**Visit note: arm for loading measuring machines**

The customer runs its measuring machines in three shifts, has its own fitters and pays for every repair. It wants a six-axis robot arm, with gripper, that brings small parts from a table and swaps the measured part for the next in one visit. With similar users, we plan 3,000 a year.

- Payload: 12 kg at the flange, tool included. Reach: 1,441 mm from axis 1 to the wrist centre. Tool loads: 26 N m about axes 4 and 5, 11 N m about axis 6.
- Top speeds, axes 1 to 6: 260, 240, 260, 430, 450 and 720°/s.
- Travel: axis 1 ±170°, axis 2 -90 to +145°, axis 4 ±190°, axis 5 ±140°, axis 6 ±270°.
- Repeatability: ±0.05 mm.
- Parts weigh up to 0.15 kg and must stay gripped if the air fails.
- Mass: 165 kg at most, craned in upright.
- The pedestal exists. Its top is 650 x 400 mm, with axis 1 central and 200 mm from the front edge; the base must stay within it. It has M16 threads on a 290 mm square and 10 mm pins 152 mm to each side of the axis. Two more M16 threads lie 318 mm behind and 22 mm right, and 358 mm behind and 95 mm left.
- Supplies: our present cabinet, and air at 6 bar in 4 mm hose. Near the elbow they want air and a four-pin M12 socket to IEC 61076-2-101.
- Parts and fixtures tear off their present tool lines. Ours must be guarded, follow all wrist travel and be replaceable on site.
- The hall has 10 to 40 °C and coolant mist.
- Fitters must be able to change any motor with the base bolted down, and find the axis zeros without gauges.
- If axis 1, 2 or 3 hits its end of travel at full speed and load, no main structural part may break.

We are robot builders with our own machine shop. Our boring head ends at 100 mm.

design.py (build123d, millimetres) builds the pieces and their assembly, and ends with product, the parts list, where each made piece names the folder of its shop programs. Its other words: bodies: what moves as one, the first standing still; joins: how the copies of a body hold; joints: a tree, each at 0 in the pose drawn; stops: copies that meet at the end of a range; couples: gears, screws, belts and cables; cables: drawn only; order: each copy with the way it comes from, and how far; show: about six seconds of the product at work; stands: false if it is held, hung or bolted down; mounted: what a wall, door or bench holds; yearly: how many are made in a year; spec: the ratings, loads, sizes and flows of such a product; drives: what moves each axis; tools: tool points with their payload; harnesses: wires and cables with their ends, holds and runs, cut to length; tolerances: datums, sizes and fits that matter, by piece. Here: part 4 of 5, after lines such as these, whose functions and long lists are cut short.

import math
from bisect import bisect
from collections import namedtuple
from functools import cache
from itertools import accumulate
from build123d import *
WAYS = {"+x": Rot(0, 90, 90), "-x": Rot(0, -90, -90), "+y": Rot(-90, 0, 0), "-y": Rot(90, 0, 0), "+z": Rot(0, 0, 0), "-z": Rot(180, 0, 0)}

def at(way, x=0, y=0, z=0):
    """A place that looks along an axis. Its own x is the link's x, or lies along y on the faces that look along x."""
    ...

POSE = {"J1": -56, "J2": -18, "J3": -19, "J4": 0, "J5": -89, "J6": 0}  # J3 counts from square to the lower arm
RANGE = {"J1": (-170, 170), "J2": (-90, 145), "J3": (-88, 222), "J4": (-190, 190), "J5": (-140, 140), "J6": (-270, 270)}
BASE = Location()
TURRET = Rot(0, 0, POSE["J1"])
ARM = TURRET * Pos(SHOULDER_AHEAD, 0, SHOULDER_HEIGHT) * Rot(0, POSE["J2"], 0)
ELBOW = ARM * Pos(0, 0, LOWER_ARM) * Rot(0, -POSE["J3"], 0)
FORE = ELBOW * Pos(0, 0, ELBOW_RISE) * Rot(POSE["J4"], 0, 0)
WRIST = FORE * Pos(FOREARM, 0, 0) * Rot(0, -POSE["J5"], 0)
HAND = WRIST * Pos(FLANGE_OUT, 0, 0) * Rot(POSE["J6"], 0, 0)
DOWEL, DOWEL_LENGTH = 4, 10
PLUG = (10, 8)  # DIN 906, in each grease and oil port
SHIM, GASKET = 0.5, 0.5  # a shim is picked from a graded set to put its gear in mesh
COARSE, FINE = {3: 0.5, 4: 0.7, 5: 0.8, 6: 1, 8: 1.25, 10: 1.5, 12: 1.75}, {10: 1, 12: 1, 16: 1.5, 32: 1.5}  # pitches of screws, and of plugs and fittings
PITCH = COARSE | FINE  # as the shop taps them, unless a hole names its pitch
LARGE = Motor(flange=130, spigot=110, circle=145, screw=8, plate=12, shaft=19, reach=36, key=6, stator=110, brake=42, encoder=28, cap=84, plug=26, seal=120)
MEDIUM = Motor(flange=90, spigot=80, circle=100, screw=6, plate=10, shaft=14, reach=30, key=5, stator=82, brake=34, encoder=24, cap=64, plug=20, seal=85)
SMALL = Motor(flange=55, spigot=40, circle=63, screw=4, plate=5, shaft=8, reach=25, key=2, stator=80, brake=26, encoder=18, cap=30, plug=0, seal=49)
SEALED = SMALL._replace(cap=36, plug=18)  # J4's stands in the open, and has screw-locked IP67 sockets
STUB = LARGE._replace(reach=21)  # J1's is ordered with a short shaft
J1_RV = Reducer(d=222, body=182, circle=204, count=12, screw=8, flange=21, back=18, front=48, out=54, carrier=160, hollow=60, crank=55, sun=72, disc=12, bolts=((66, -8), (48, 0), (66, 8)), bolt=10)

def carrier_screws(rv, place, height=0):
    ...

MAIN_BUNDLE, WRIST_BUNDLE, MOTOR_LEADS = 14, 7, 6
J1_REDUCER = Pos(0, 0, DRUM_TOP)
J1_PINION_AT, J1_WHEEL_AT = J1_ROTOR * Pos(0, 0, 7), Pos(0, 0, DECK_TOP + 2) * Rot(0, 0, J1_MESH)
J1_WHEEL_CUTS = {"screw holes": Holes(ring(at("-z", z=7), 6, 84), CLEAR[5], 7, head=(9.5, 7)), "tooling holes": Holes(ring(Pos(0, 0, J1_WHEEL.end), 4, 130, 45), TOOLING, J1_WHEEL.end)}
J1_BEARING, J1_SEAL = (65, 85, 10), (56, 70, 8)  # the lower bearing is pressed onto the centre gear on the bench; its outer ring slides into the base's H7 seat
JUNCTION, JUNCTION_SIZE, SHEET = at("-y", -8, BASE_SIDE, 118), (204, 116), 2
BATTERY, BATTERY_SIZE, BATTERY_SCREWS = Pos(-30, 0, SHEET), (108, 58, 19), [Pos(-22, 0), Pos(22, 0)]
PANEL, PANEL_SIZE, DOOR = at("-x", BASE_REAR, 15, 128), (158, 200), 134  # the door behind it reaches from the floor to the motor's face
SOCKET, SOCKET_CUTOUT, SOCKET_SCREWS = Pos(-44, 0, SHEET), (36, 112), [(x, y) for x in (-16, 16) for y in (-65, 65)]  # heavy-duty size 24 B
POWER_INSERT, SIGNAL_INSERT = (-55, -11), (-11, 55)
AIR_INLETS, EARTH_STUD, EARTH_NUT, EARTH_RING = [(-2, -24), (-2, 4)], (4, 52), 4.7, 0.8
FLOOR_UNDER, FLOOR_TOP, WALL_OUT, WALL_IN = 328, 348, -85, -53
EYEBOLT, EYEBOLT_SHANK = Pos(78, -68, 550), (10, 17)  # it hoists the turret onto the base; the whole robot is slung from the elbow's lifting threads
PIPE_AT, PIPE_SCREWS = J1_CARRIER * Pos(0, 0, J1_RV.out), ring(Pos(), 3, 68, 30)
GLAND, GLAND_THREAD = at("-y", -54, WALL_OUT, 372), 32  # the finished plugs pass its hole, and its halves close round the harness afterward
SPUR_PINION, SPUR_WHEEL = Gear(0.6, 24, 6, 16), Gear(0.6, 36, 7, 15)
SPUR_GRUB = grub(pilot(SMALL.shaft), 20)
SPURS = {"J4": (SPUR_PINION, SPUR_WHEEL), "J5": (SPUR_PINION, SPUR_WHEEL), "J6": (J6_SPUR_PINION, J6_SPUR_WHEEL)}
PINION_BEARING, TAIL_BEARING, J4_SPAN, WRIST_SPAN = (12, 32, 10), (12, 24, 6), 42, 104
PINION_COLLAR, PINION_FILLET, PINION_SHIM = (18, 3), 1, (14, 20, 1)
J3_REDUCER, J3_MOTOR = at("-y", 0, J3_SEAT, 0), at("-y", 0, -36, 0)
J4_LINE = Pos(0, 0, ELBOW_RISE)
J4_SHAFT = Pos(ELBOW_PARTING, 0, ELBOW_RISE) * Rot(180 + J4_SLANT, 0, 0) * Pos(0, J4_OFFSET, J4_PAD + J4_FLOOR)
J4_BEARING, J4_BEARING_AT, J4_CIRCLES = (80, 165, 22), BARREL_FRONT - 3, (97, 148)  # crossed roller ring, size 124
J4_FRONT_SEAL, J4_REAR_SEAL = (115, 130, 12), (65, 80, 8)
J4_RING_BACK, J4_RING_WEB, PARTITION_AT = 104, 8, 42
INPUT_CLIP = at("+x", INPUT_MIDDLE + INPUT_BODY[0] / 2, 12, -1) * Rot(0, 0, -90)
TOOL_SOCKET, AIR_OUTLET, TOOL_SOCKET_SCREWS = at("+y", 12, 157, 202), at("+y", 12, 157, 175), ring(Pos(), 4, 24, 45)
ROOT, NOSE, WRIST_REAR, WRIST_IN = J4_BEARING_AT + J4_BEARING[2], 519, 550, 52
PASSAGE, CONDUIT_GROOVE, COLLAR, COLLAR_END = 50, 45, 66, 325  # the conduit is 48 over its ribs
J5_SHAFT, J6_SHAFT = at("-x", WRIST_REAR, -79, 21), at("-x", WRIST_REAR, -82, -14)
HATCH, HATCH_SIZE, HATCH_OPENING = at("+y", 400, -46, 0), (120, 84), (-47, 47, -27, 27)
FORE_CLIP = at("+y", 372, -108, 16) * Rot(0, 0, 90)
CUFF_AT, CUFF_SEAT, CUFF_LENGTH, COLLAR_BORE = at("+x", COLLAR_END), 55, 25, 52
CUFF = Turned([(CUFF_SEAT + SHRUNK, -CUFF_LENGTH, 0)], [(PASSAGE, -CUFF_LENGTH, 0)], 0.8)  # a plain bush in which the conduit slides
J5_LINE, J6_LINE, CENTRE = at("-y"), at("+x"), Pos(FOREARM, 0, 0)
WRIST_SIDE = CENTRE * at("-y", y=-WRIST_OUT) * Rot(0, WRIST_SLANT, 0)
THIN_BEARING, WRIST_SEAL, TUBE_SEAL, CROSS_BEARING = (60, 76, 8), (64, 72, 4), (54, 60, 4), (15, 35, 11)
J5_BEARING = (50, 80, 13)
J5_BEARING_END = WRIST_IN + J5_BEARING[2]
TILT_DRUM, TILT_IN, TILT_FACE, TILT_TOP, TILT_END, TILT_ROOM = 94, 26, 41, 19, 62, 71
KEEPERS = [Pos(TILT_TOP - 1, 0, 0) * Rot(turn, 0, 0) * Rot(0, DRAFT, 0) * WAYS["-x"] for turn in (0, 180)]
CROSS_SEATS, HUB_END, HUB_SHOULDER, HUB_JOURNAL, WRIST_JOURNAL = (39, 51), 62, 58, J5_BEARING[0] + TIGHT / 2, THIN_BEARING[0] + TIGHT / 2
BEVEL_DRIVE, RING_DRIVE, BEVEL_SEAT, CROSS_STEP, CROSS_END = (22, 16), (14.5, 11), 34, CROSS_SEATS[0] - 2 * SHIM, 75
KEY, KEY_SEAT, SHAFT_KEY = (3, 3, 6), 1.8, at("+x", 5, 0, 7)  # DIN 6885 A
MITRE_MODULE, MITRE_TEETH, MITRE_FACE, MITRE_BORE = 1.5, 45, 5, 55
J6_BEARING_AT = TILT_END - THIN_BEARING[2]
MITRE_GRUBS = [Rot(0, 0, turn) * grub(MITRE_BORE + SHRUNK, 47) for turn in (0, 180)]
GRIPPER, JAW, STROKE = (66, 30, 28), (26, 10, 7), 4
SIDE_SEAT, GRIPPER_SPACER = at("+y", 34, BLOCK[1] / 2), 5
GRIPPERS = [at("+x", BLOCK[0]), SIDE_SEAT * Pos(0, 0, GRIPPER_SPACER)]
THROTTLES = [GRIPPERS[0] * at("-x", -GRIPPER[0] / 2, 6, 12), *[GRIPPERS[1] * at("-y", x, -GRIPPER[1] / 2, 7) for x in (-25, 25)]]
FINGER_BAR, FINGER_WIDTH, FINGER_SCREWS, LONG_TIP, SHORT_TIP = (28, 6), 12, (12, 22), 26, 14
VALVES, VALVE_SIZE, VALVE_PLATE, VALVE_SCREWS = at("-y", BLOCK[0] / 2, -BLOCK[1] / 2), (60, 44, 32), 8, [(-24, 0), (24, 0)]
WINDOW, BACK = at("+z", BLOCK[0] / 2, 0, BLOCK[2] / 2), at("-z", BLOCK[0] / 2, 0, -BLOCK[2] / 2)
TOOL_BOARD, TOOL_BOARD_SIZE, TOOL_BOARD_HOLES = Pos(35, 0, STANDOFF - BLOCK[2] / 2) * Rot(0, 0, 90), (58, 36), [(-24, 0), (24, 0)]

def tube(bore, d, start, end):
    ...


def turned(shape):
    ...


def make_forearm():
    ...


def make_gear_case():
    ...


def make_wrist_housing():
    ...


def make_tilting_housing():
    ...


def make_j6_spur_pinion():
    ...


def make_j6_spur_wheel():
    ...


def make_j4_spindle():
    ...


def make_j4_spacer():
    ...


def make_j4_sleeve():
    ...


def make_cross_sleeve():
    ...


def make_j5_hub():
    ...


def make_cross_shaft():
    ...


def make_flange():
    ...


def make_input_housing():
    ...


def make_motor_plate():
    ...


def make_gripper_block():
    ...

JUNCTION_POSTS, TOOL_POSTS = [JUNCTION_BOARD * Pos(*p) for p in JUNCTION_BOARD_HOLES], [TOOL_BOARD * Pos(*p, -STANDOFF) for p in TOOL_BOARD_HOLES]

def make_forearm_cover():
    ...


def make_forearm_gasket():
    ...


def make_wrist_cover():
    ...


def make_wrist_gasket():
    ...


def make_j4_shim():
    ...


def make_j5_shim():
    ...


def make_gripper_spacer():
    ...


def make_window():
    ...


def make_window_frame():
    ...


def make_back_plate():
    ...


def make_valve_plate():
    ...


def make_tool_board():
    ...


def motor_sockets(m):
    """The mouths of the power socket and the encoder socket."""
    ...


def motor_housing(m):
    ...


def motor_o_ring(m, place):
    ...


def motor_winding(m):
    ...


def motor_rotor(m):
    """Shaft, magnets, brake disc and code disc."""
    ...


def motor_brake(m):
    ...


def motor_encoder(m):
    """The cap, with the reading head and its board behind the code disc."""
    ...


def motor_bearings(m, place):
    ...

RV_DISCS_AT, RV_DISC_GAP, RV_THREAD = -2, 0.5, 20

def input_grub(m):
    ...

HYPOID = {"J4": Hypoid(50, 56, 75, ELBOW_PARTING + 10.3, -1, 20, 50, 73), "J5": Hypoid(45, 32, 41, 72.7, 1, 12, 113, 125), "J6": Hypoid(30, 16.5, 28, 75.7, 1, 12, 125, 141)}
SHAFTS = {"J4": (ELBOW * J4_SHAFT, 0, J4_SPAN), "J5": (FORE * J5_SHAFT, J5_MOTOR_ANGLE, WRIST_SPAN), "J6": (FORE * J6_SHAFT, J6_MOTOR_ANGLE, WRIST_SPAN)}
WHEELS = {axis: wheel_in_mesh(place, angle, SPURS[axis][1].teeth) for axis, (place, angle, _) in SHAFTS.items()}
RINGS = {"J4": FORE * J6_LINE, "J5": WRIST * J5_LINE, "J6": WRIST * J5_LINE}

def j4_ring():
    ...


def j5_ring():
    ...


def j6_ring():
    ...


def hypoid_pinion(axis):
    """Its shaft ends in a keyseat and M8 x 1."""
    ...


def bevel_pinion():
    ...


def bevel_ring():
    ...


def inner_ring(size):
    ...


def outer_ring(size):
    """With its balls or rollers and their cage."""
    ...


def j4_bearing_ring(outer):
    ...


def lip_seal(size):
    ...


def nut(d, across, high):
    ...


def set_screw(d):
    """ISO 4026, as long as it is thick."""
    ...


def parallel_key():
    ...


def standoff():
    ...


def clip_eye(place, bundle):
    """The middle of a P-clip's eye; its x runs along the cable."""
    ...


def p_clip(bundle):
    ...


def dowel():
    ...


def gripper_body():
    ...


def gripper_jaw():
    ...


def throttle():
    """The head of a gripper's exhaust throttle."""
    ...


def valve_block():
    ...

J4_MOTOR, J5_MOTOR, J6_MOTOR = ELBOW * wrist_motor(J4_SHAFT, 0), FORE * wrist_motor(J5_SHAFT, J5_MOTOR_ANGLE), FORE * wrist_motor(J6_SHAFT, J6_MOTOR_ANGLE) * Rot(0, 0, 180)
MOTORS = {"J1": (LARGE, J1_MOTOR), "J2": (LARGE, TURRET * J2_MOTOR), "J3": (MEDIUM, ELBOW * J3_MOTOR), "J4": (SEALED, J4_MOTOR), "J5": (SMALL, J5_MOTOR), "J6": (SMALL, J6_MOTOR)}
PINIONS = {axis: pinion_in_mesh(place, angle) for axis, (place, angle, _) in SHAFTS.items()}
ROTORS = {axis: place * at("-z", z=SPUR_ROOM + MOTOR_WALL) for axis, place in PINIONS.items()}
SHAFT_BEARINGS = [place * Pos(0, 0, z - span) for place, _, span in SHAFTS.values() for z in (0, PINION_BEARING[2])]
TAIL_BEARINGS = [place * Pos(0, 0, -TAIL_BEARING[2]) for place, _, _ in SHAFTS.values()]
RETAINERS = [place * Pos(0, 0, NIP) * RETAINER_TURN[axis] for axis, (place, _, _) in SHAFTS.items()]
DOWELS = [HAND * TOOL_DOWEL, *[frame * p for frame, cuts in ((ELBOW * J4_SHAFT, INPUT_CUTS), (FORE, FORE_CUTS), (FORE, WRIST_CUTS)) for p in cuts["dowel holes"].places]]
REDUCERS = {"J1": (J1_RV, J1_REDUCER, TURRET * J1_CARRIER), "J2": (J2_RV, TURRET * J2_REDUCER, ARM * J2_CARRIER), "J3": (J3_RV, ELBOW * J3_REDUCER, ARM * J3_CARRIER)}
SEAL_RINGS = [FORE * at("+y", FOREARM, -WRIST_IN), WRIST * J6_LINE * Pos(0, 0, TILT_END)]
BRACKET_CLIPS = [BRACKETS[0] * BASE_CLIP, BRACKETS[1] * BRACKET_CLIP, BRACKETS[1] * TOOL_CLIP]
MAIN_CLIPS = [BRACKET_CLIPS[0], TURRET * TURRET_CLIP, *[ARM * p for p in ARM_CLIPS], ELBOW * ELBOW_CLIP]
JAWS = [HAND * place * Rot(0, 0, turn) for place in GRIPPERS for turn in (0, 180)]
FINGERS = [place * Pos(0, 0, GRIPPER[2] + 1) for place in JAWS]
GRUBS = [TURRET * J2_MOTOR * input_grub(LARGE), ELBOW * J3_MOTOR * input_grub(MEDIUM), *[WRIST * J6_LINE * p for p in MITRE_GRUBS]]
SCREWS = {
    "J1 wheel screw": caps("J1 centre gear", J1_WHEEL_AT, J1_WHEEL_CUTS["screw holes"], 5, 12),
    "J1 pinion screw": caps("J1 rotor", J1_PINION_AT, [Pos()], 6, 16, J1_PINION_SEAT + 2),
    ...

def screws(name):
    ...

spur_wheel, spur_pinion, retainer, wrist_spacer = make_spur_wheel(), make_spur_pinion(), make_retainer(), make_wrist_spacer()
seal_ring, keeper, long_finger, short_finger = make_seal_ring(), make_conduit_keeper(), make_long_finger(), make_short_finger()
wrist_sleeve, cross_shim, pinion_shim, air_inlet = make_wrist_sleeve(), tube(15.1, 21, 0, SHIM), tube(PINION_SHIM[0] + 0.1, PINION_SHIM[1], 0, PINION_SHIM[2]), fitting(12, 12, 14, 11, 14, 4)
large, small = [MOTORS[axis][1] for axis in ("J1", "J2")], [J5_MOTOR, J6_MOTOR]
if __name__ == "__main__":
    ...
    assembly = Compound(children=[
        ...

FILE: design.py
        BRACKET_CLIPS[1] * p_clip(WRIST_BUNDLE),  # Wrist clip-1
        ELBOW * J4_LINE * at("+x", J4_BEARING_AT) * j4_bearing_ring(True),  # J4 bearing outer-1
        FORE * at("+x", J4_BEARING_AT) * j4_bearing_ring(False),  # J4 bearing inner-1
        FORE * J6_LINE * make_j4_spindle(),  # J4 spindle-1
        RINGS["J4"] * j4_ring(),  # J4 ring gear-1
        ELBOW * J4_SHAFT * make_input_housing(),  # Input housing-1
        ELBOW * J4_SHAFT * INPUT_CLIP * p_clip(MOTOR_LEADS),  # Motor clip-1
        BRACKET_CLIPS[2] * p_clip(MOTOR_LEADS),  # Motor clip-2
        ELBOW * J4_SHAFT * make_motor_plate(),  # Motor plate-1
        ELBOW * J4_SHAFT * make_j4_spacer(),  # J4 spacer-1
        *[FORE * p * wrist_spacer for p in (J5_SHAFT, J6_SHAFT)],  # Wrist spacer
        WHEELS["J4"] * hypoid_pinion("J4"),  # J4 hypoid pinion-1
        WHEELS["J5"] * hypoid_pinion("J5"),  # J5 hypoid pinion-1
        WHEELS["J6"] * hypoid_pinion("J6"),  # J6 hypoid pinion-1
        *[p * inner_ring(PINION_BEARING) for p in SHAFT_BEARINGS],  # Pinion bearing inner
        *[p * outer_ring(PINION_BEARING) for p in SHAFT_BEARINGS],  # Pinion bearing outer
        *[p * inner_ring(TAIL_BEARING) for p in TAIL_BEARINGS],  # Tail bearing inner
        *[p * outer_ring(TAIL_BEARING) for p in TAIL_BEARINGS],  # Tail bearing outer
        *[p * retainer for p in RETAINERS],  # Retainer
        *[WHEELS[axis] * spur_wheel for axis in ("J4", "J5")],  # Spur wheel
        WHEELS["J6"] * make_j6_spur_wheel(),  # J6 spur wheel-1
        *[p * Pos(0, 0, SPUR_WHEEL.end) * nut(8, 13, 6) for p in WHEELS.values()],  # Shaft nut
        *[PINIONS[axis] * spur_pinion for axis in ("J4", "J5")],  # Spur pinion
        PINIONS["J6"] * make_j6_spur_pinion(),  # J6 spur pinion-1
        J4_MOTOR * motor_housing(SEALED),  # Sealed motor housing-1
        J4_MOTOR * motor_winding(SEALED),  # Sealed motor stator-1
        ROTORS["J4"] * motor_rotor(SEALED),  # Sealed motor rotor-1
        *motor_bearings(SEALED, J4_MOTOR),  # Sealed motor bearing
        J4_MOTOR * motor_brake(SEALED),  # Sealed motor brake-1
        J4_MOTOR * motor_encoder(SEALED),  # Sealed motor encoder-1
        motor_o_ring(*MOTORS["J4"]),  # Sealed motor O ring-1
        *[p * motor_housing(SMALL) for p in small],  # Small motor housing
        *[p * motor_winding(SMALL) for p in small],  # Small motor stator
        *[ROTORS[axis] * motor_rotor(SMALL) for axis in ("J5", "J6")],  # Small motor rotor
        *[bearing for p in small for bearing in motor_bearings(SMALL, p)],  # Small motor bearing
        *[p * motor_brake(SMALL) for p in small],  # Small motor brake
        *[p * motor_encoder(SMALL) for p in small],  # Small motor encoder
        *[motor_o_ring(SMALL, p) for p in small],  # Small motor O ring
        FORE * make_forearm(),  # Forearm-1
        FORE * HATCH * make_forearm_gasket(),  # Forearm gasket-1
        FORE * HATCH * Pos(0, 0, GASKET) * make_forearm_cover(),  # Forearm cover-1
        FORE * FORE_CLIP * p_clip(WRIST_BUNDLE),  # Wrist clip-2
        FORE * CUFF_AT * turned(CUFF),  # Conduit cuff-1
        FORE * make_gear_case(),  # Gear case-1
        FORE * make_wrist_housing(),  # Wrist housing-1

        FORE * WRIST_SIDE * make_wrist_gasket(),  # Wrist gasket-1
        FORE * WRIST_SIDE * Pos(0, 0, GASKET) * make_wrist_cover(),  # Wrist cover-1
        *[p * seal_ring for p in SEAL_RINGS],  # Seal ring
        *[p * at("-z", z=4.6) * lip_seal(WRIST_SEAL) for p in SEAL_RINGS],  # Wrist seal
        SEAL_RINGS[0] * WAYS["-z"] * inner_ring(J5_BEARING),  # J5 bearing inner-1
        SEAL_RINGS[0] * WAYS["-z"] * outer_ring(J5_BEARING),  # J5 bearing outer-1
        SEAL_RINGS[1] * WAYS["-z"] * inner_ring(THIN_BEARING),  # Wrist bearing inner-1
        SEAL_RINGS[1] * WAYS["-z"] * outer_ring(THIN_BEARING),  # Wrist bearing outer-1
        WRIST * J5_LINE * make_j5_hub(),  # J5 hub-1
        RINGS["J5"] * j5_ring(),  # J5 ring gear-1
        *[WRIST * J5_LINE * Pos(0, 0, z) * inner_ring(CROSS_BEARING) for z in CROSS_SEATS],  # Cross bearing inner
        *[WRIST * J5_LINE * Pos(0, 0, z) * outer_ring(CROSS_BEARING) for z in CROSS_SEATS],  # Cross bearing outer
        WRIST * J5_LINE * make_cross_shaft(),  # Cross shaft-1
        WRIST * J5_LINE * make_cross_sleeve(),  # Cross sleeve-1
        *[WRIST * J5_LINE * Pos(0, 0, z) * cross_shim for z in (CROSS_SEATS[0] - SHIM, CROSS_SEATS[1] + CROSS_BEARING[2])],  # Cross shim
        WRIST * J5_LINE * Pos(0, 0, HUB_END) * make_j5_shim(),  # J5 shim-1
        WRIST * J5_LINE * Pos(0, 0, J5_BEARING_END) * tube(J5_BEARING[0] + 0.1, HUB_SHOULDER, 0, SHIM),  # J5 bearing shim-1
        FORE * at("+x", J4_RING_BACK - SHIM) * make_j4_shim(),  # J4 shim-1
        *[p * Pos(0, 0, -span - PINION_SHIM[2]) * pinion_shim for p, _, span in SHAFTS.values()],  # Pinion shim
        ELBOW * J4_SHAFT * make_j4_sleeve(),  # J4 sleeve-1
        *[FORE * p * wrist_sleeve for p in (J5_SHAFT, J6_SHAFT)],  # Wrist sleeve
        *[p * SHAFT_KEY * parallel_key() for p in WHEELS.values()],  # Key
        RINGS["J6"] * j6_ring(),  # J6 ring gear-1
        WRIST * J5_LINE * tube(5.3, 18, CROSS_END + 0.5, CROSS_END + 2.5),  # Cross shaft washer-1
        WRIST * J5_LINE * bevel_pinion(),  # Bevel pinion-1
        WRIST * make_tilting_housing(),  # Tilting housing-1
        *[WRIST * p * keeper for p in KEEPERS],  # Conduit keeper
        WRIST * at("+x", TILT_TOP + 2) * lip_seal(TUBE_SEAL),  # Passage seal-1
        WRIST * J6_LINE * bevel_ring(),  # Bevel ring-1
        WRIST * at("+x", J6_BEARING_AT - SHIM) * tube(MITRE_BORE + 0.2, 65, 0, SHIM),  # Bevel shim-1
        *[p * Pos(0, 0, 4) * set_screw(4) for p in GRUBS],  # Set screw
        *[p * SPUR_GRUB * Pos(0, 0, 3) * set_screw(3) for p in PINIONS.values()],  # Pinion set screw
        WRIST * J6_LINE * make_flange(),  # Flange-1
        *[p * Pos(0, 0, -DOWEL_LENGTH / 2) * dowel() for p in DOWELS],  # Dowel
        HAND * make_gripper_block(),  # Gripper block-1
        HAND * at("+x", -3) * tube(7, 20.2, 0, 12),  # Line bush-1
        HAND * WINDOW * make_window(),  # Window-1
        HAND * WINDOW * Pos(0, 0, SHEET) * make_window_frame(),  # Window frame-1
        HAND * BACK * make_back_plate(),  # Back plate-1
        *[HAND * p * Pos(0, 0, -SHEET) * standoff() for p in TOOL_POSTS],  # Standoff
        HAND * TOOL_BOARD * make_tool_board(),  # Tool board-1
        HAND * VALVES * make_valve_plate(),  # Valve plate-1
        HAND * VALVES * Pos(0, 0, VALVE_PLATE) * valve_block(),  # Valve block-1
        HAND * SIDE_SEAT * make_gripper_spacer(),  # Gripper spacer-1
        *[HAND * p * gripper_body() for p in GRIPPERS],  # Gripper body
        *[p * gripper_jaw() for p in JAWS],  # Gripper jaw
        *[HAND * p * throttle() for p in THROTTLES],  # Gripper throttle
        *[p * long_finger for p in FINGERS[:2]],  # Long finger
        *[p * short_finger for p in FINGERS[2:]],  # Short finger
        *screws("J1 wheel screw"),  # J1 wheel screw
        *screws("J1 pinion screw"),  # J1 pinion screw
        *screws("J1 motor screw"),  # J1 motor screw
        *screws("J1 case screw"),  # J1 case screw
        *screws("Base bracket screw"),  # Base bracket screw
        *screws("Base clip screw"),  # Base clip screw
        *screws("Junction plate screw"),  # Junction plate screw
        *screws("Encoder board screw"),  # Encoder board screw
        *screws("Holder screw"),  # Holder screw
        *screws("Battery cover screw"),  # Battery cover screw
        *screws("Panel screw"),  # Panel screw
        *screws("Socket screw"),  # Socket screw
        *screws("J1 carrier screw"),  # J1 carrier screw
        *screws("Pipe screw"),  # Pipe screw
        *screws("Dog screw"),  # Dog screw
        *screws("Turret clip screw"),  # Turret clip screw
        *screws("J2 case screw"),  # J2 case screw
        *screws("J2 motor screw"),  # J2 motor screw
        *screws("Front cover screw"),  # Front cover screw
        *screws("Rear cover screw"),  # Rear cover screw
        *screws("J2 carrier screw"),  # J2 carrier screw
        *screws("J3 carrier screw"),  # J3 carrier screw
        *screws("Stop block screw"),  # Stop block screw
        *screws("Stop buffer screw"),  # Stop buffer screw
        *screws("Arm buffer screw"),  # Arm buffer screw
        *screws("Elbow buffer screw"),  # Elbow buffer screw
        *screws("Arm clip screw"),  # Arm clip screw
        *screws("J3 case screw"),  # J3 case screw
        *screws("J3 motor screw"),  # J3 motor screw
        *screws("Guard screw"),  # Guard screw
        *screws("Elbow clip screw"),  # Elbow clip screw
        *screws("J4 bearing screw"),  # J4 bearing screw
        *screws("Partition screw"),  # Partition screw
        *screws("Elbow bracket screw"),  # Elbow bracket screw
        *screws("J4 clip screw"),  # J4 clip screw
        *screws("Tool socket screw"),  # Tool socket screw
        *screws("Elbow cover screw"),  # Elbow cover screw
        *screws("Input housing screw"),  # Input housing screw
        *screws("Motor clip screw"),  # Motor clip screw
        *screws("J4 retainer screw"),  # J4 retainer screw
        *screws("Motor plate screw"),  # Motor plate screw
        *screws("J4 motor screw"),  # J4 motor screw
        *screws("Forearm screw"),  # Forearm screw
        *screws("J4 ring screw"),  # J4 ring screw
        *screws("Forearm clip screw"),  # Forearm clip screw
        *screws("Forearm cover screw"),  # Forearm cover screw
        *screws("Gear case screw"),  # Gear case screw
        *screws("Wrist screw"),  # Wrist screw
        *screws("J5 motor screw"),  # J5 motor screw
        *screws("J6 motor screw"),  # J6 motor screw
        *screws("Wrist retainer screw"),  # Wrist retainer screw
        *screws("J5 seal ring screw"),  # J5 seal ring screw
        *screws("Wrist cover screw"),  # Wrist cover screw
        *screws("J5 ring screw"),  # J5 ring screw
        *screws("Hub screw"),  # Hub screw
        *screws("J6 seal ring screw"),  # J6 seal ring screw
        *screws("Keeper screw"),  # Keeper screw
        *screws("Cross shaft screw"),  # Cross shaft screw
        *screws("Flange screw"),  # Flange screw
        *screws("Lower gripper screw"),  # Lower gripper screw
        *screws("Side gripper screw"),  # Side gripper screw
        *screws("Valve screw"),  # Valve screw
        *screws("Tool board screw"),  # Tool board screw
        *screws("Back plate screw"),  # Back plate screw
        *screws("Window screw"),  # Window screw
        *screws("Finger screw A"),  # Finger screw A
        *screws("Finger screw B"),  # Finger screw B
        *screws("Finger screw C"),  # Finger screw C
        *screws("Finger screw D"),  # Finger screw D
    ])


# ================================================================ wiring
# The controller stands in its own cabinet, with the six servo amplifiers, the brake outputs and the stop circuit that cuts both.
# Everything reaches the arm through the socket on the base, and each rail is fused or current-limited in the cabinet:
#   200 V, three phases and earth for each motor, from its amplifier, rated and at the peak: 12 and 27 A to J1 and J2, 5 and 13 A to J3, on 40 A pins;
#     2.6 and 6.4 A to J4, J5 and J6, on 10 A pins
#   24 V for each brake, from its brake output: 0.8 A to J1 and J2, 0.5 A to J3, 0.3 A to the others
#   5 V, 0.6 A, through the fuse on the encoder board to the six encoders, each of which has a screened data pair; the screens are earthed there, and run on to the socket
#   6 V from four cells in the base, through a second fuse on that board, keeps the encoders counting while the controller is off
#   24 V, 0.1 A, and two outputs to the tool board and its valves; 24 V, 1 A, and two inputs to the socket on the elbow
#   air at 6 bar to the valves, and to the outlet on the elbow
def point(place, x=0, y=0, z=0):
    return [round(v, 3) for v in (place * Pos(x, y, z)).position]


def way(place, x=0, y=0, z=1):
    return [round(v, 7) for v in (place * Pos(x, y, z)).position - place.position]


def led(frame, *points):
    """Where the fitter leads a run."""
    return [point(frame, *p) for p in points]


def end(copy, by, place, **more):
    return {"on": copy, "by": by, "at": point(place), "out": way(place), "row": way(place, 1, 0, 0), **more}


def inline(by, place, mate):
    """One half of a coupling that hangs in its lines, behind the elbow cover."""
    return {"by": by, "at": point(place), "out": way(place), "row": way(place, 1, 0, 0), "mates": mate, "body": "elbow"}


def hold(copy, place, **more):
    return {"by": copy, "at": point(place), "along": way(place, 1, 0, 0), **more}


def breakout(frame, spot, along):
    return {"at": point(frame, *spot), "along": way(frame, *Vector(along).normalized())}


def motor_part(axis, part):
    size, k = {"J1": ("Large", 1), "J2": ("Large", 2), "J3": ("Medium", 1), "J4": ("Sealed", 1), "J5": ("Small", 1), "J6": ("Small", 2)}[axis]
    if (size, part) == ("Large", "rotor"):
        size, k = ("Stub", "Large")[k - 1], 1
    return [f"{size} motor {part}-{n}" for n in ((2 * k - 1, 2 * k) if part == "bearing" else (k,))]


# The conduit is 510 long and fixed at the wrist only. Its tail slides in the forearm's bush: it lies 115 deep with the wrist straight, and at 140 degrees
# pays out to a bend of radius 55, for which the lines in it have slack. The ring on its tail that keeps it in the bush is left off
CONDUIT_TAIL = 230
ARCH = [((CONDUIT_TAIL, 0, 0), (1, 0, 0)), ((COLLAR_END + 4, 0, 0), (1, 0, 0)), ((410, 6, 3), (8, 0, 1)), ((605, 6, 44), (1, 0, 0))]
CONDUITS = [{"d": CONDUIT_GROOVE, "finish": "black plastic", "through": [*[["forearm", *breakout(FORE, *spot).values()] for spot in ARCH], ["wrist", point(WRIST, TILT_TOP - 1), way(WRIST, 1, 0, 0)]]}]
ENCODER_NETS = {axis: ["ENC5V", "0V", f"{axis}_DP", f"{axis}_DN", "VBAT", "SCREEN"] for axis in MOTORS}
BOARD_IN = ["+5V", "0V", *[net for nets in ENCODER_NETS.values() for net in nets[2:4]], "BATLOW", "SCREEN"]
BOARD_OUT = {ref: [net for axis in axes for net in ENCODER_NETS[axis]] for ref, axes in (("J2", ("J1", "J2", "J3")), ("J4", ("J4", "J5", "J6")))}
TOOL_NETS, VALVE_NETS = ["+24V", "GND24", "OPEN_A", "OPEN_B"], ["OPEN_A", "GND24", "OPEN_B", "GND24"]
# Power plug, encoder plug, the AWG of a phase, of the earth and of the brake, and the amps of a phase and of the brake.
LEADS = {LARGE: ("M23 6", "M17 7", 14, 14, 24, 12, 0.8), MEDIUM: ("M17 6", "M12 8", 18, 18, 24, 5, 0.5),
         SEALED: ("M12 power 6", "M8 6", 22, 18, 22, 2.6, 0.3), SMALL: ("Mini-Fit 2x3", "JST PA 6", 22, 18, 24, 2.6, 0.3)}
ENCODER_FEED, BOARD_FEED = 0.25, 0.34  # mm2 of the heavier 5 V pair in each encoder cable, and in the cable to their board
HOSE = {"kind": "black PU hose", "d": 4}
VALVE_PORTS = HAND * VALVES * at("-z", 2, 0, VALVE_PLATE)
# The lines that twist with J4 wear first. They part from the arm's harness behind the elbow cover: the wrist motors' harness and the tool line are each changed by itself.
LINE_PLUG, LINE_UNION = ELBOW * J4_LINE * at("-y", -46, 44, -1), ELBOW * J4_LINE * at("-y", -47, 38, -13)
WRIST_PLUGS = {"wrist power": ("Mini-Fit 2x6", ELBOW * J4_LINE * at("-x", -30, -40, -25)), "wrist encoders": ("Micro-Fit 2x6", ELBOW * J4_LINE * at("-x", -36, -45, 12))}
LINE_COLOURS, ENCODER_COLOURS = ("brown", "blue", "white", "grey"), ("red", "black", "white", "blue", "orange", "grey")
USER_PINS = {"+24V": "brown", "IN_2": "white", "GND24": "blue", "IN_1": "black"}  # pins 1 to 4 of an M12 sensor socket, IEC 60947-5-2
# The harnesses come with their plugs on. They are drawn in once the links stand, while clips, gland and plates are still off.
DRAWN_IN = "Back plate screw-4"

ENDS = {
    "socket": end("Base socket-1", "heavy-duty 48", PANEL * SOCKET * at("-z", 0, sum(SIGNAL_INSERT) / 2, -10), drawn="Socket insert-1", amps=10),
    "power": end("Base socket-1", "heavy-duty 10", PANEL * SOCKET * at("-z", 0, sum(POWER_INSERT) / 2, -10), drawn="Power insert-1", amps=40),
    "earth": end("Earth stud-1", "ring M5", PANEL * Pos(*EARTH_STUD, -EARTH_NUT) * WAYS["-x"]) | {"row": way(PANEL, 0, 0, -1)},
    **{f"air {k}": end(f"Air inlet-{k}", "fitting", PANEL * at("-z", *p, -10)) for k, p in enumerate(AIR_INLETS, 1)},
    "earths": {"by": "splice", **breakout(BASE, (-200, 56, 178), (2, 3, -0.5))},
    "board in": {"board": "Encoder board-1", "ref": "J1"}, **{f"board {ref}": {"board": "Encoder board-1", "ref": ref, "keyed": f"sleeve marked {ref}"} for ref in BOARD_OUT},
    "user": end("Tool socket-1", "M12 4", ELBOW * TOOL_SOCKET * at("-z", z=-12)), "outlet": end("Air outlet-1", "fitting", ELBOW * AIR_OUTLET * at("-z", z=-8)),
    "line": inline("JST SM 4", LINE_PLUG * WAYS["-z"], "Tool line.line"), "line air": inline("fitting", LINE_UNION * WAYS["-z"], "Tool line.line air"),
    **{name: inline(plug, place * WAYS["-z"], f"Wrist.{name}") for name, (plug, place) in WRIST_PLUGS.items()},
}
WRIST_ENDS, WRIST_WIRES, WRIST_CABLES = {name: inline(plug, place, f"Arm.{name}") for name, (plug, place) in WRIST_PLUGS.items()}, [], []
# One welded splice joins the socket's leading earth contact, the stud and the six motors, whose bare flanges earth base, turret, elbow and forearm.
WIRES, CABLES, PINS, POWER_PINS = [["PE", pin, "earths.1", "AWG14 PTFE green-yellow"] for pin in ("power.10", "earth.1")], [], iter(range(1, 49)), iter(range(1, 10))
for k, (axis, (motor, place)) in enumerate(MOTORS.items()):
    power_plug, encoder_plug, phase, earth, brake, amps, brake_amps = LEADS[motor]
    parted, first = motor is SMALL, 6 * (axis == "J6")
    for name, part, plug, mouth in zip(("power", "encoder"), ("brake", "encoder"), (power_plug, encoder_plug), motor_sockets(motor)):
        (WRIST_ENDS if parted else ENDS)[f"{axis} {name}"] = end(*motor_part(axis, part), plug, place * mouth, keyed=f"sleeve marked {axis}")
    cores = [(f"{axis}_U", phase, "red", amps), (f"{axis}_V", phase, "white", amps), (f"{axis}_W", phase, "black", amps), ("PE", earth, "green-yellow"),
             (f"{axis}_BK1", brake, "yellow", brake_amps), (f"{axis}_BK2", brake, "blue", brake_amps)]
    for pin, (net, size, colour, *load) in enumerate(cores, 1):
        source = "earths.1" if net == "PE" else f"power.{next(POWER_PINS)}" if pin < 4 and axis in REDUCERS else f"socket.{next(PINS)}"
        coupling, terminal, wire = f"wrist power.{first + pin}", f"{axis} power.{pin}", f"AWG{size} PTFE flex {colour}"
        WIRES += [[net, source, coupling if parted else terminal, wire, *load]]
        WRIST_WIRES += [[net, coupling, terminal, wire, *load]] * parted
    # The sixth core is the screen's drain wire. Through J4 only the data pair is a cable, a thin one, and the supply runs as single wires.
    cores = list(enumerate(zip(ENCODER_NETS[axis], ENCODER_COLOURS), 1))
    CABLES += [{"kind": f"4x0.08 + 2x{ENCODER_FEED} screened twisted-pair robot cable", "d": 3.5, "from": f"board {list(BOARD_OUT)[k // 3]}", "to": "wrist encoders" if parted else f"{axis} encoder",
                "cores": [[net, str(6 * (k % 3) + pin), str(first + pin), f"{colour} {ENCODER_FEED} mm2" if pin < 3 else colour, 0.1] for pin, (net, colour) in cores]}]
    if parted:
        WRIST_CABLES += [{"kind": "3x0.08 screened twisted-pair robot cable", "d": 2.2, "from": "wrist encoders", "to": f"{axis} encoder",
                          "cores": [[net, str(first + pin), str(pin), colour, 0.1] for pin, (net, colour) in cores if pin in (3, 4, 6)]}]
        WRIST_WIRES += [[net, f"wrist encoders.{first + pin}", f"{axis} encoder.{pin}", f"AWG26 PTFE flex {colour}", 0.1] for pin, (net, colour) in cores if pin in (1, 2, 5)]
CABLES += [{"kind": f"14x0.14 + 2x{BOARD_FEED} screened twisted-pair cable", "d": 6.2, "from": "socket", "to": "board in",
            "cores": [[net, str(next(PINS)), str(pin), *((f"grey {BOARD_FEED} mm2", 0.6) if pin < 3 else ("grey", 0.02))] for pin, net in enumerate(BOARD_IN, 1)]},
           HOSE | {"from": "air 1", "to": "outlet"}, HOSE | {"from": "air 2", "to": "line air"}]
for name, pins, load in (("line", zip(TOOL_NETS, LINE_COLOURS), 0.1), ("user", USER_PINS.items(), 1)):
    WIRES += [[net, f"socket.{next(PINS)}", f"{name}.{pin}", f"AWG26 PTFE flex {colour}", load] for pin, (net, colour) in enumerate(pins, 1)]

CLIP_SCREWS = {"base": "Base clip screw-1", "turret": "Turret clip screw-1", **{f"arm {k}": f"Arm clip screw-{k}" for k in (1, 2, 3)}, "elbow": "Elbow clip screw-1"}
HOLDS = {
    **{name: hold(f"Harness clip-{k}", clip_eye(place, MAIN_BUNDLE), after=CLIP_SCREWS[name]) for k, (name, place) in enumerate(zip(CLIP_SCREWS, MAIN_CLIPS), 1)},
    "gland": hold("Gland-1", TURRET * GLAND * Pos(0, 0, 14) * Rot(0, 90, 0), after="Gland-1"),
    "J4 motor": hold("Motor clip-1", clip_eye(ELBOW * J4_SHAFT * INPUT_CLIP, MOTOR_LEADS), after="Motor clip screw-1"),
    "at panel": breakout(BASE, (-152, 87, 120), (3, 1, 0)), "at board": breakout(BASE, (0, 45, 32), (0, -1, 0)),
    "at J3": breakout(ELBOW, (40, -14, 74), (-1, 0, 0.3)), "at wing": breakout(ELBOW, (2, -14, 118), (-0.4, 0, 1)),
}


def covered(cover, *via):
    return {"via": list(via), "cover": cover}


# Through J1 and J4 the lines run loose and greased, with no cover, so that each twists by itself. Counted over the stretch on the axis alone,
# J1 asks 400 degrees a metre, where its hoses bear 450 and its encoder cables 510; J4 asks 750, where its data pairs bear 820.
RUNS = [
    ["socket", 79, "at panel"], ["power", 80, "at panel"], ["earth", 40, "earths", 90, "at panel"],
    ["air 1", 105, *led(BASE, (-190, 42, 110)), "at panel"], ["air 2", 100, *led(BASE, (-190, 42, 128)), "at panel"],
    covered("braid", "at panel", 220, *led(BASE, (-95, 95, 100), (-35, 98, 55)), "at board", 66, "base"),
    ["at board", 195, *led(BASE, (15, 0, 30), (32, -50, 48), (37, -68, 90)), "board in"],
    ["base", 190, *led(BASE, (12, -18, 42), (30, -38, 66), (32, -58, 116)), "board J2"], ["base", 180, *led(BASE, (18, -16, 42), (42, -40, 62), (44, -62, 106)), "board J4"],
    covered("sleeve", "at board", 315, *led(BASE, (-8, -10, 24), (-20, -55, 60), (-28, -64, 140), (-30, -48, 177), (-32, -20, 178)), "J1 power"),
    ["board J2", 305, *led(BASE, (46, -40, 150), (62, 30, 160), (10, 62, 168), (-28, 44, 148)), "J1 encoder"],
    ["base", 725, *led(TURRET, (0, 0, 330), (-3, -16, 400), (-4, -24, 465), (-14, -16, 503), (-32, 14, 513), (-50, 60, 478), (-54, 92, 420), (-51, 85, 372)), "turret"],
    covered("braid", "turret", 140, "gland"),
    covered("sleeve", "turret", 210, *led(TURRET, (-64, 0, 372), (-68, -18, 410), (-58, -14, 452), (-28, -8, 472)), "J2 power"),
    ["turret", 160, *led(TURRET, (-42, 2, 372), (-32, -2, 410), (-12, 22, 426)), "J2 encoder"],
    covered("sleeve", "gland", 465, *led(ARM, (-138, -165, -108), (-118, -218, -88), (-104, -240, -20), (-96, -236, 70)), "arm 1", 161, "arm 2", 161, "arm 3",
            380, *led(ARM, (-75, -204, 608), (-10, -206, 632), (86, -172, 618), (124, -105, 635)), "elbow"),
    covered("sleeve", "elbow", 98, *led(ELBOW, (92, -22, 68)), "at J3", 62, "at wing"),
    covered("sleeve", "at J3", 125, *led(ELBOW, (66, -18, 40), (62, -16, 0)), "J3 power"), ["at J3", 100, *led(ELBOW, (62, -2, 45)), "J3 encoder"],
    covered("sleeve", "at J3", 130, *led(ELBOW, (85, -12, 70), (120, 4, 80)), "J4 motor"),
    covered("sleeve", "J4 motor", 80, "J4 power"), ["J4 motor", 120, "J4 encoder"],
    ["at wing", 70, "wrist power"], ["at wing", 125, *led(ELBOW * J4_LINE, (2, -22, -35), (4, -38, -2)), "wrist encoders"],
    ["at wing", 155, *led(ELBOW * J4_LINE, (-16, 25, -48), (-40, 76, -22)), "line"], ["at wing", 132, *led(ELBOW * J4_LINE, (-22, 15, -48), (-42, 56, -32)), "line air"],
    covered("sleeve", "at wing", 160, *led(ELBOW, (8, 35, 160), (12, 70, 196)), "user"), ["at wing", 200, *led(ELBOW, (14, 35, 150), (12, 85, 177)), "outlet"],
]
HARNESSES = [
    {"name": "Arm", "after": DRAWN_IN, "ends": ENDS, "holds": HOLDS, "runs": RUNS, "wires": WIRES, "cables": CABLES},
    {"name": "Wrist", "after": DRAWN_IN, "ends": WRIST_ENDS, "wires": WRIST_WIRES, "cables": WRIST_CABLES,
     "holds": {"J4": hold("Wrist clip-1", clip_eye(BRACKET_CLIPS[1], WRIST_BUNDLE), after="Elbow bracket screw-2"),
               "forearm": hold("Wrist clip-2", clip_eye(FORE * FORE_CLIP, WRIST_BUNDLE), after="Forearm clip screw-1")},
     "runs": [["wrist power", 60, "J4"], ["wrist encoders", 65, "J4"],
              ["J4", 465, *led(FORE, (150, -8, 6), (192, -18, 11), (235, -48, 26), (300, -80, 36), (345, -99, 38)), "forearm"],
              *[["forearm", length, *led(FORE, (350, -98, -20), (332, -80, -12), (342, y, z)), name] for name, length, y, z in (("J5 power", 145, -78, 8), ("J5 encoder", 165, -76, 22))],
              *[["forearm", length, *led(FORE, (352, -100, -22), (334, -88, -34), (342, y, z)), name] for name, length, y, z in (("J6 power", 145, -76, -16), ("J6 encoder", 150, -72, -32))]]},
    {"name": "Tool line", "after": DRAWN_IN,
     "ends": {"line": inline("JST SM 4", LINE_PLUG, "Arm.line"), "line air": inline("fitting", LINE_UNION, "Arm.line air"),
              "tool": {"board": "Tool board-1", "ref": "J1", "fitted_in_place": True}, "supply": end("Valve block-1", "fitting", VALVE_PORTS * Pos(-6, -6))},
     "holds": {"elbow": hold("Motor clip-2", clip_eye(BRACKET_CLIPS[2], MOTOR_LEADS), after="Elbow bracket screw-2"), "bush": hold("Line bush-1", HAND * Pos(3, 0, 0))},
     # The line leaves its clip rearward, and turns in a slack loop under the elbow cover, which gives what J5 draws out
     "runs": [["line", 100, *led(FORE, (-25, 28, -5), (6, 24, -2)), "elbow"], ["line air", 120, *led(FORE, (-20, 28, -12), (10, 28, -4)), "elbow"],
              ["bush", 45, "tool"], ["bush", 100, *led(HAND, (36, 14, 6), (44, -8, 14)), "supply"],
              covered("braid", "elbow", 990, *led(FORE, (-55, 7, 0), (-80, 7, -25), (-55, 6, -55), (35, 6, -18), (150, 8, -6), (COLLAR_END, 0, -8), (480, 0, 28), (620, 0, 50), (688, 0, 26)),
                      *led(WRIST, (TILT_TOP, 0, 0)), "bush")],
     "wires": [[net, f"line.{pin}", f"tool.{pin}", f"AWG26 PTFE flex {colour}", 0.1] for pin, (net, colour) in enumerate(zip(TOOL_NETS, LINE_COLOURS), 1)],
     "cables": [HOSE | {"from": "line air", "to": "supply"}]},
    {"name": "Battery", "after": "Holder screw-2", "runs": [["holder", 55, "board"]],
     "ends": {"holder": end("Battery holder-1", "lead", JUNCTION * BATTERY * at("-z", z=-4), pitch=2), "board": {"board": "Encoder board-1", "ref": "J3"}},
     "wires": [["CELLS", "holder.1", "board.1", "AWG26 red", 0.01], ["0V", "holder.2", "board.2", "AWG26 black", 0.01]]},
    {"name": "Valves", "after": DRAWN_IN, "runs": [["valves", 86, "board"]],
     "ends": {"valves": end("Valve block-1", "lead", VALVE_PORTS * Pos(-5, 6), pitch=1.5), "board": {"board": "Tool board-1", "ref": "J2"}},
     "wires": [[net, f"valves.{pin}", f"board.{pin}", "AWG26 " + ("red" if pin % 2 else "black"), 0.05] for pin, net in enumerate(VALVE_NETS, 1)]},
    *[{"name": f"Gripper hose {k}", "after": DRAWN_IN, "runs": [["valve", length, "gripper"]], "cables": [HOSE | {"from": "valve", "to": "gripper"}],
       "ends": {"valve": end("Valve block-1", "fitting", VALVE_PORTS * Pos(6, y)), "gripper": end(f"Gripper body-{k}", "fitting", HAND * GRIPPERS[k - 1] * at("-z", z=-4))}}
      for k, y, length in ((1, -6, 102), (2, 6, 141))],
]

# ================================================================ the product
YELLOW, BLACK, GREY = "#f7d400 paint", "#1c1d1f paint", "#4a4a46 paint"
CAST, GEAR_STEEL, ALLOY, SHEET_STEEL, MILD_STEEL = "aluminium A356", "case-hardening steel 16MnCr5", "aluminium 6061-T6", "steel DC01", "mild steel S235"  # the foundry delivers its castings aged to T6
MADE = {
    "Base": (CAST, BLACK), "Turret": ("ductile iron", YELLOW), "Lower arm": (CAST, YELLOW), "Elbow housing": (CAST, YELLOW), "Forearm": (CAST, YELLOW), "Gear case": (CAST, YELLOW),
    "Wrist housing": (CAST, BLACK), "Tilting housing": (CAST, BLACK), "Shoulder cover": ("ABS", "#f7d400 plastic"), "Elbow cover": ("ABS", "#f7d400 plastic"), "Battery cover": ("ABS", "#1c1d1f plastic"),
    "J1 pinion": (GEAR_STEEL, "steel"), "J1 wheel": (GEAR_STEEL, "steel"), "Spur pinion": (GEAR_STEEL, "steel"), "Spur wheel": (GEAR_STEEL, "steel"),
    "J6 spur pinion": (GEAR_STEEL, "steel"), "J6 spur wheel": (GEAR_STEEL, "steel"),
    "Cable pipe": ("steel C45", "blackened steel"), "J4 spindle": ("steel C45", "steel"), "Partition": (ALLOY, "aluminium"), "J4 spacer": (ALLOY, "aluminium"), "Wrist spacer": (ALLOY, "aluminium"),
    "Seal ring": ("steel C45", "blackened steel"), "J5 hub": ("steel C45", "blackened steel"), "Cross shaft": ("alloy steel 42CrMo4", "steel"), "Flange": ("steel C45", "blackened steel"),
    "Input housing": (ALLOY, YELLOW), "Motor plate": (ALLOY, YELLOW), "Locating plate": (ALLOY, BLACK), "Gripper block": (ALLOY, "aluminium"),
    "Long finger": ("steel C45", "blackened steel"), "Short finger": ("steel C45", "blackened steel"),
    "Junction plate": (SHEET_STEEL, "zinc steel"), "Connector plate": (SHEET_STEEL, BLACK), "Retainer": ("alloy steel 42CrMo4", "blackened steel"), "Clamp bracket": (SHEET_STEEL, "zinc steel"),
    "Forearm cover": ("aluminium 5052-H32", YELLOW), "Wrist cover": ("aluminium 5052-H32", GREY), "Back plate": ("aluminium 5052-H32", BLACK), "Valve plate": ("acetal (POM)", "black plastic"),
    "J4 sleeve": ("steel C45", "steel"), "Wrist sleeve": ("steel C45", "steel"), "Cross sleeve": ("steel C45", "steel"), "J4 shim": ("stainless steel 304", "steel"), "J5 shim": ("stainless steel 304", "steel"),
    "Motor guard": (SHEET_STEEL, YELLOW), "Gripper spacer": ("aluminium 5052-H32", "aluminium"),
    "Line guard": ("aluminium 5052-H32", YELLOW), "Guard spacer": (ALLOY, "aluminium"),
    "Wrist gasket": ("card", "card"), "Forearm gasket": ("card", "card"), "Elbow gasket": ("card", "card"),
    "Window": ("acrylic", "clear"), "Encoder board": ("FR4", "green plastic"), "Tool board": ("FR4", "black plastic"),
    "Stop dog": ("structural steel S355", "blackened steel"),
    "Stop block": ("steel C45", "blackened steel"), "Base bracket": (SHEET_STEEL, "zinc steel"), "Conduit keeper": (SHEET_STEEL, BLACK),
    "Shoulder ring": ("alloy steel 42CrMo4", "blackened steel"), "Elbow ring": ("alloy steel 42CrMo4", "blackened steel"),
    "Stop buffer": (MILD_STEEL, "blackened steel"), "Elbow buffer": (MILD_STEEL, "blackened steel"), "Window frame": ("aluminium 5052-H32", "aluminium"),
}
# Size, rated and peak torque in N m, top speed in rpm, and the grams of housing, stator, rotor, bearing, brake and encoder.
MOTOR_DATA = {LARGE: ("Large", "2 kW", 7, 20, 5000, (1500, 3300, 1750, 110, 1450, 280)), MEDIUM: ("Medium", "1 kW", 2.8, 8, 5000, (600, 1350, 700, 55, 650, 190)),
              SMALL: ("Small", "0.4 kW", 1.27, 3.8, 6000, (230, 620, 270, 15, 290, 50))}
MOTOR_DATA[SEALED] = ("Sealed", *MOTOR_DATA[SMALL][1:])
MOTOR_PARTS = {"housing": "black paint", "stator": "copper", "rotor": "steel", "bearing": "steel", "brake": "black paint", "encoder": "#c0281e plastic"}
# Ratio, rated and peak torque in N m, and the grams of pin housing, carrier, disc, crank and input gear.
RV_DATA = {"J1": (32.5, 490, 1225, (5200, 5400, 950, 330, 650)), "J2": (121, 600, 1500, (3700, 3000, 520, 240, 150)), "J3": (108, 245, 612, (1600, 1420, 220, 90, 70))}
RV_PARTS = {"pin housing": "blackened steel", "carrier": "blackened steel", "disc": "steel", "crank": "steel", "input gear": "steel"}
SPEED = {"J1": 260, "J2": 240, "J3": 260, "J4": 430, "J5": 450, "J6": 720}
RV_EFFICIENCY, SPUR_RATIO = 0.8, {axis: wheel.teeth / pinion.teeth for axis, (pinion, wheel) in SPURS.items()}
HYPOID_FRICTION, SPUR_EFFICIENCY = 0.06, 0.92  # of the oiled flanks; and of the spur stage, with the bearings and seals
# N m that the hypoid teeth bear without end, and that the wrist drives may give for a moment, where the pinions' bearings stay under their static rating.
# The rated loads are 26, 26 and 11. J6 is driven across J5, so J5's drive carries both: 37.
WRIST_BEARS = {"J4": (100, 100), "J5": (45, 90), "J6": (18, 35)}


def thread(place, d, length, male=False, pitch=None):
    return {"male": male, "d": d, "pitch": pitch or PITCH[d], "from": point(place), "to": point(place, 0, 0, -length)}


def bought(name, grams, finish="steel", material="steel", threads=()):
    return {"bought": name, "grams": grams, "finish": finish, "material": material, **({"threads": list(threads)} if threads else {})}


def seal(size, grams, special=False):
    """The lip is drawn as it lies on its shaft, and without its spring"""
    return bought("radial lip seal {} x {} x {}".format(*size) + ", made to order" * special, grams, "black rubber", "rubber NBR")


PIECES = {name: {"folder": name.lower().replace(" ", "_"), "material": material, "finish": finish} for name, (material, finish) in MADE.items()}
PIECES |= {name: {"bought": f"{s.standard} M{s.d}x{s.length}", "finish": "blackened steel"} for name, s in SCREWS.items()}
for motor, (size, power, _, _, rpm, grams) in MOTOR_DATA.items():
    unit = f"AC servo motor {power} 200 V {rpm} rpm, flange {motor.flange}, with shaft seal, holding brake and absolute encoder" + ", IP67 sockets" * bool(motor.plug)
    PIECES |= {f"{size} motor {part}": bought(unit, g, finish) for (part, finish), g in zip(MOTOR_PARTS.items(), grams)}
    PIECES[f"{size} motor O ring"] = bought(unit, 1, "black rubber", "rubber NBR")
for axis, (ratio, rated, _, grams) in RV_DATA.items():
    rv, unit = REDUCERS[axis][0], f"two-stage cycloidal reducer {ratio}:1, {rated} N m, with main bearings and output seal"
    PIECES |= {f"{axis} {part}": bought(unit, g, finish) for (part, finish), g in zip(RV_PARTS.items(), grams)}
    PIECES[f"{axis} O ring"] = bought(unit, 2, "black rubber", "rubber NBR")
    PIECES[f"{axis} carrier"]["threads"] = [thread(p, rv.bolt, RV_THREAD, pitch=COARSE[rv.bolt]) for p in carrier_screws(rv, Pos())]
PIECES |= {f"J1 top bearing {part}": bought(PIECES["J1 carrier"]["bought"], grams) for part, grams in (("inner", 45), ("outer", 85))}
for axis, ring_grams, pinion_grams in (("J4", 1150, 120), ("J5", 190, 130), ("J6", 95, 155)):
    unit = f"hypoid reducer set {HYPOID[axis].teeth}:1, lapped pair, made to order"  # ring and pinion are lapped together, and sold only as a set
    PIECES |= {f"{axis} ring gear": bought(unit, ring_grams), f"{axis} hypoid pinion": bought(unit, pinion_grams, threads=[thread(Pos(0, 0, 21), 8, 7.5, True, 1)])}
for name, unit, grams in (("J1 bearing", "ball bearing 6813 C3, 65 x 85 x 10", (45, 85)), ("J4 bearing", "crossed roller bearing 80 x 165 x 22 with mounting holes, greased, sealed on both sides", (1050, 1560)),
                          ("Pinion bearing", "angular contact ball bearing 7201 B, 12 x 32 x 10, flush ground", (12, 25)), ("Tail bearing", "ball bearing 6901, 12 x 24 x 6", (4, 7)),
                          ("J5 bearing", "crossed roller bearing 50 x 80 x 13", (90, 180)), ("Wrist bearing", "thin crossed roller bearing 60 x 76 x 8", (32, 60)),
                          ("Cross bearing", "angular contact ball bearing 7202 B, 15 x 35 x 11, flush ground", (15, 30))):
    PIECES |= {f"{name} {part}": bought(unit, g, "blackened steel" if name == "J4 bearing" else "steel") for part, g in zip(("inner", "outer"), grams)}
SOCKET_UNIT = "heavy-duty modular socket 24 B, 9 pins of 40 A, 48 of 10 A, and earth"
GRIPPER_UNIT = "parallel gripper: pneumatic cylinder, spring closed, with rack and pinion, 4 mm a jaw, 120 N"
PIECES |= {
    "Standoff": {"bought": "STANDOFF M3x10"}, "Earth stud": {"bought": "STUD M5x16"}, "Earth nut": {"bought": "ISO4032 M5"}, "Air inlet nut": {"bought": "ISO4035 M12x1"},
    "Earth lock nut": {"bought": "ISO7040 M5"}, "Clip nut": {"bought": "ISO7040 M5"}, "Socket nut": {"bought": "ISO10511 M4"}, "Holder nut": {"bought": "ISO10511 M3"},
    "Shaft nut": bought("all-metal lock nut M8 x 1, low form", 4, threads=[thread(Pos(0, 0, 6), 8, 6, pitch=1)]),

    "Lubricant plug": bought("taper plug DIN 906 M10 x 1, coated with locking sealant", 3, threads=[thread(Pos(), *PLUG, True)]),
    "Dowel": {"bought": "ISO2338 4x10"}, "Key": bought("parallel key DIN 6885 A 3 x 3 x 6", 0.4),
    "Set screw": {"bought": "ISO4026 M4x4"}, "Pinion set screw": {"bought": "ISO4026 M3x3"}, "Cover collar": bought("knurled flanged compression limiter for M6", 1.5, "blackened steel"),
    "J1 pinion washer": bought("shaft end washer 6.4 x 25 x 2", 7), "Cross shaft washer": bought("shaft end washer 5.3 x 18 x 2", 3.6),
    "Cross shim": bought("shim ring DIN 988 15 x 21 x 0.5", 0.7), "Pinion shim": bought("shim ring DIN 988 14 x 20 x 1", 1.2), "Bevel shim": bought("shim ring 55 x 65 x 0.5", 3.6),
    "J5 bearing shim": bought("shim ring 50 x 58 x 0.5, graded by 0.01", 2.6),
    "J1 seal": seal(J1_SEAL, 18), "J4 rear seal": seal(J4_REAR_SEAL, 22), "J4 front seal": seal(J4_FRONT_SEAL, 55), "Wrist seal": seal(WRIST_SEAL, 5, True), "Passage seal": seal(TUBE_SEAL, 4, True),
    "Battery holder": bought("battery holder for 4 C cells, with leads", 45, "black plastic", "PP"), "Cell": bought("alkaline cell LR14 1.5 V", 66),
    "Base socket": bought(SOCKET_UNIT, 210, "grey paint", "aluminium"), "Socket insert": bought(SOCKET_UNIT, 85, "grey plastic", "PC"), "Power insert": bought(SOCKET_UNIT, 70, "grey plastic", "PC"),
    "Air inlet": bought("bulkhead push-in union for 4 mm hose, M12 x 1", 14, "chrome", "brass", [thread(Pos(), 12, 12, True)]),
    "Air outlet": bought("push-in union for 4 mm hose, M10 x 1", 12, "chrome", "brass", [thread(Pos(), 10, 8, True)]),
    "Tool socket": bought("M12 flange socket, A-coded, 4 pins, feed-through, with gasket", 24, "chrome", "brass"),
    "Conduit cuff": bought("plain bush 50 x 55 x 25, dry running", 14, "black plastic", "PA6"),
    "Gland": bought("split cable gland M32 x 1.5, with slit grommet", 30, "black plastic", "PA6", [thread(Pos(), GLAND_THREAD, 9, True)]),
    "Eyebolt": bought("eyebolt DIN 580 M10", 110, "zinc steel", threads=[thread(Pos(), *EYEBOLT_SHANK, True, COARSE[10])]),
    "Harness clip": bought(f"cushioned P-clip {MAIN_BUNDLE} mm", 12, "black rubber"), "Wrist clip": bought(f"cushioned P-clip {WRIST_BUNDLE} mm", 8, "black rubber"),
    "Motor clip": bought(f"cushioned P-clip {MOTOR_LEADS} mm", 6, "black rubber"),
    "Line bush": bought("slit rubber cable bush 20 x 7", 4, "black rubber", "rubber NBR"),
    "Bevel pinion": bought("mitre gear, module 1.5, 45 teeth, lapped, bore with two flats, made to order", 85),
    "Bevel ring": bought("mitre gear, module 1.5, 45 teeth, lapped, bore 55, made to order", 160, threads=[thread(p * Pos(0, 0, 5), 4, 5) for p in MITRE_GRUBS]),
    "Gripper body": bought(GRIPPER_UNIT, 190, "#a8a492 paint", "aluminium"), "Gripper throttle": bought(GRIPPER_UNIT, 2, "chrome", "brass"),
    "Gripper jaw": bought(GRIPPER_UNIT, 15, threads=[thread(Pos(x, 0, GRIPPER[2] + 1), 3, JAW[2]) for x in FINGER_SCREWS]),
    "Valve block": bought("twin 3/2 solenoid valve 24 V 1 W, with leads", 190, "#6f6755 paint", "aluminium"),
}
PIECES["J1 carrier"]["threads"] += [thread(p * Pos(0, 0, J1_RV.out), 4, 10) for p in PIPE_SCREWS]
for axis, motor in (("J2", LARGE), ("J3", MEDIUM)):
    wall = (REDUCERS[axis][0].hollow - 2 - motor.shaft) / 2
    PIECES[f"{axis} input gear"]["threads"] = [thread(input_grub(motor) * Pos(0, 0, wall), 4, wall)]
for name, motor in (("Large", LARGE), ("Stub", STUB)):
    PIECES[f"{name} motor rotor"] = PIECES["Large motor rotor"] | {"threads": [thread(Pos(0, 0, motor.reach), 6, 16)]}
PIECES["J1 input gear"]["threads"] = [thread(p * Pos(0, 0, -7), 5, 5) for p in J1_WHEEL_CUTS["screw holes"].places]


def each(name, *numbers):
    return [f"{name}-{k}" for k in numbers or range(1, len(SCREWS[name].places) + 1)]


def one(*names):
    return [f"{name}-1" for name in names]


def motor_case(axis):
    return [copy for part in [*MOTOR_PARTS, "O ring"] if part != "rotor" for copy in motor_part(axis, part)]


def rv_fixed(axis):
    return one(f"{axis} pin housing", f"{axis} O ring")


def rv_turning(axis):
    return one(f"{axis} carrier") + each(f"{axis} disc", 1, 2) + each(f"{axis} crank", 1, 2, 3)


def bearing(name, k=1):
    return [f"{name} inner-{k}", f"{name} outer-{k}"]


WRIST_AXES = {"J4": 1, "J5": 2, "J6": 3}
FINGER_COPIES = each("Long finger", 1, 2) + each("Short finger", 1, 2)
SLEEVES = {"J4": "J4 sleeve-1", "J5": "Wrist sleeve-1", "J6": "Wrist sleeve-2"}
SPUR_COPIES = {"J4": ("Spur pinion-1", "Spur wheel-1"), "J5": ("Spur pinion-2", "Spur wheel-2"), "J6": ("J6 spur pinion-1", "J6 spur wheel-1")}
BODIES = {
    "base": one("Base"),
    "turret": one("Turret", "Cable pipe", "Shoulder cover", "Gland", "Eyebolt", "Stop dog", "J1 top bearing outer") + ["Harness clip-2"] + each("Lubricant plug", 6, 11)
    + each("Cover collar", 1, 2, 3) + rv_turning("J1") + rv_fixed("J2") + motor_case("J2"),
    "lower arm": one("Lower arm", "Stop block", "Elbow buffer", "Shoulder ring", "Elbow ring", "Line guard") + each("Guard spacer", 1, 2, 3) + each("Stop buffer", 1, 2)
    + each("Harness clip", 3, 4, 5) + each("Lubricant plug", 2, 3) + rv_turning("J2") + rv_turning("J3"),
    "elbow": one("Elbow housing", "Elbow cover", "Tool socket", "Air outlet", "Partition", "J4 rear seal", "J4 front seal", "Wrist clip", "J4 bearing outer", "Input housing", "Motor plate", "J4 spacer", "Retainer")
    + ["Harness clip-6", "Clamp bracket-1", "Motor guard-1", "Elbow gasket-1", "Elbow buffer-2", "Tail bearing outer-1"] + each("Motor clip", 1, 2) + each("Clip nut", 2, 3) + each("Dowel", 2, 3) + each("Lubricant plug", 4, 7, 8)
    + each("Pinion bearing outer", 1, 2) + rv_fixed("J3") + motor_case("J3") + motor_case("J4"),
    "forearm": one("Forearm", "Forearm cover", "J4 spindle", "J4 shim", "J4 ring gear", "J4 bearing inner", "Gear case", "Wrist housing", "Wrist cover", "Seal ring", "Wrist seal", "J5 bearing outer")
    + ["Wrist clip-2", "Wrist gasket-1", "Forearm gasket-1", "Conduit cuff-1"] + each("Lubricant plug", 9, 10) + each("Dowel", 4, 5, 6, 7) + each("Tail bearing outer", 2, 3)
    + each("Wrist spacer", 1, 2) + each("Retainer", 2, 3) + each("Pinion bearing outer", 3, 4, 5, 6) + motor_case("J5") + motor_case("J6"),
    "wrist": one("Tilting housing", "J5 hub", "J5 shim", "J5 ring gear", "J5 bearing inner", "J5 bearing shim", "Wrist bearing outer", "Passage seal") + ["Seal ring-2", "Wrist seal-2"] + each("Cross bearing outer", 1, 2)
    + each("Conduit keeper", 1, 2),
    "flange": one("Flange", "Bevel ring", "Bevel shim", "Dowel", "Gripper block", "Line bush", "Window", "Window frame", "Back plate", "Tool board", "Valve plate", "Valve block", "Gripper spacer")
    + ["Wrist bearing inner-1"] + each("Set screw", 3, 4) + each("Standoff", 5, 6) + each("Gripper body", 1, 2) + each("Gripper throttle", 1, 2, 3),
    "cross shaft": one("Cross shaft", "Bevel pinion", "J6 ring gear", "Cross shaft washer", "Cross sleeve") + each("Cross shim", 1, 2) + each("Cross bearing inner", 1, 2),
    "J1 centre gear": one("J1 input gear", "J1 wheel", "J1 bearing inner", "J1 top bearing inner"),
    "J1 rotor": motor_part("J1", "rotor") + one("J1 pinion", "J1 pinion washer"),
    **{f"{axis} rotor": motor_part(axis, "rotor") + [f"{axis} input gear-1", f"Set screw-{k}"] for k, axis in enumerate(("J2", "J3"), 1)},
    **{f"{axis} rotor": motor_part(axis, "rotor") + [SPUR_COPIES[axis][0], f"Pinion set screw-{k}"] for axis, k in WRIST_AXES.items()},
    **{f"{axis} pinion shaft": [f"{axis} hypoid pinion-1", SPUR_COPIES[axis][1], f"Key-{k}", f"Shaft nut-{k}", f"Pinion shim-{k}", f"Tail bearing inner-{k}", SLEEVES[axis]] + each("Pinion bearing inner", 2 * k - 1, 2 * k)
       for axis, k in WRIST_AXES.items()},
    **{f"jaw {jaw}": [f"Gripper jaw-{k + 1}", FINGER_COPIES[k]] for k, jaw in enumerate("ABCD")},
}
for name, group in SCREWS.items():
    BODIES[group.body] += each(name)


def hinge(name, on, moves, place, **more):
    return {"name": name, "type": "hinge", "on": on, "moves": moves, "at": point(place), "axis": way(place), **more}


LINKS = ["base", "turret", "lower arm", "elbow", "forearm", "wrist", "flange"]
AXES = {"J1": J1_REDUCER, "J2": ARM * at("+y", y=WALL_OUT), "J3": ELBOW * J3_REDUCER, "J4": FORE * at("+x", J4_BEARING_AT), "J5": WRIST * J5_LINE, "J6": WRIST * at("+x", TILT_END)}
MOTOR_ON = {"J1": "base", "J2": "turret", "J3": "elbow", "J4": "elbow", "J5": "forearm", "J6": "forearm"}
JOINTS = [hinge(axis, LINKS[k], LINKS[k + 1], place, range=[limit - POSE[axis] for limit in RANGE[axis]]) for k, (axis, place) in enumerate(AXES.items())]
JOINTS += [hinge(f"{axis} rotor", MOTOR_ON[axis], f"{axis} rotor", PINIONS.get(axis, MOTORS[axis][1])) for axis in AXES]
JOINTS += [hinge(f"{axis} pinion shaft", MOTOR_ON[axis], f"{axis} pinion shaft", WHEELS[axis]) for axis in WRIST_AXES]
JOINTS += [hinge("J1 centre gear", "base", "J1 centre gear", J1_WHEEL_AT), hinge("cross shaft", "wrist", "cross shaft", WRIST * J5_LINE * Pos(0, 0, WRIST_IN))]
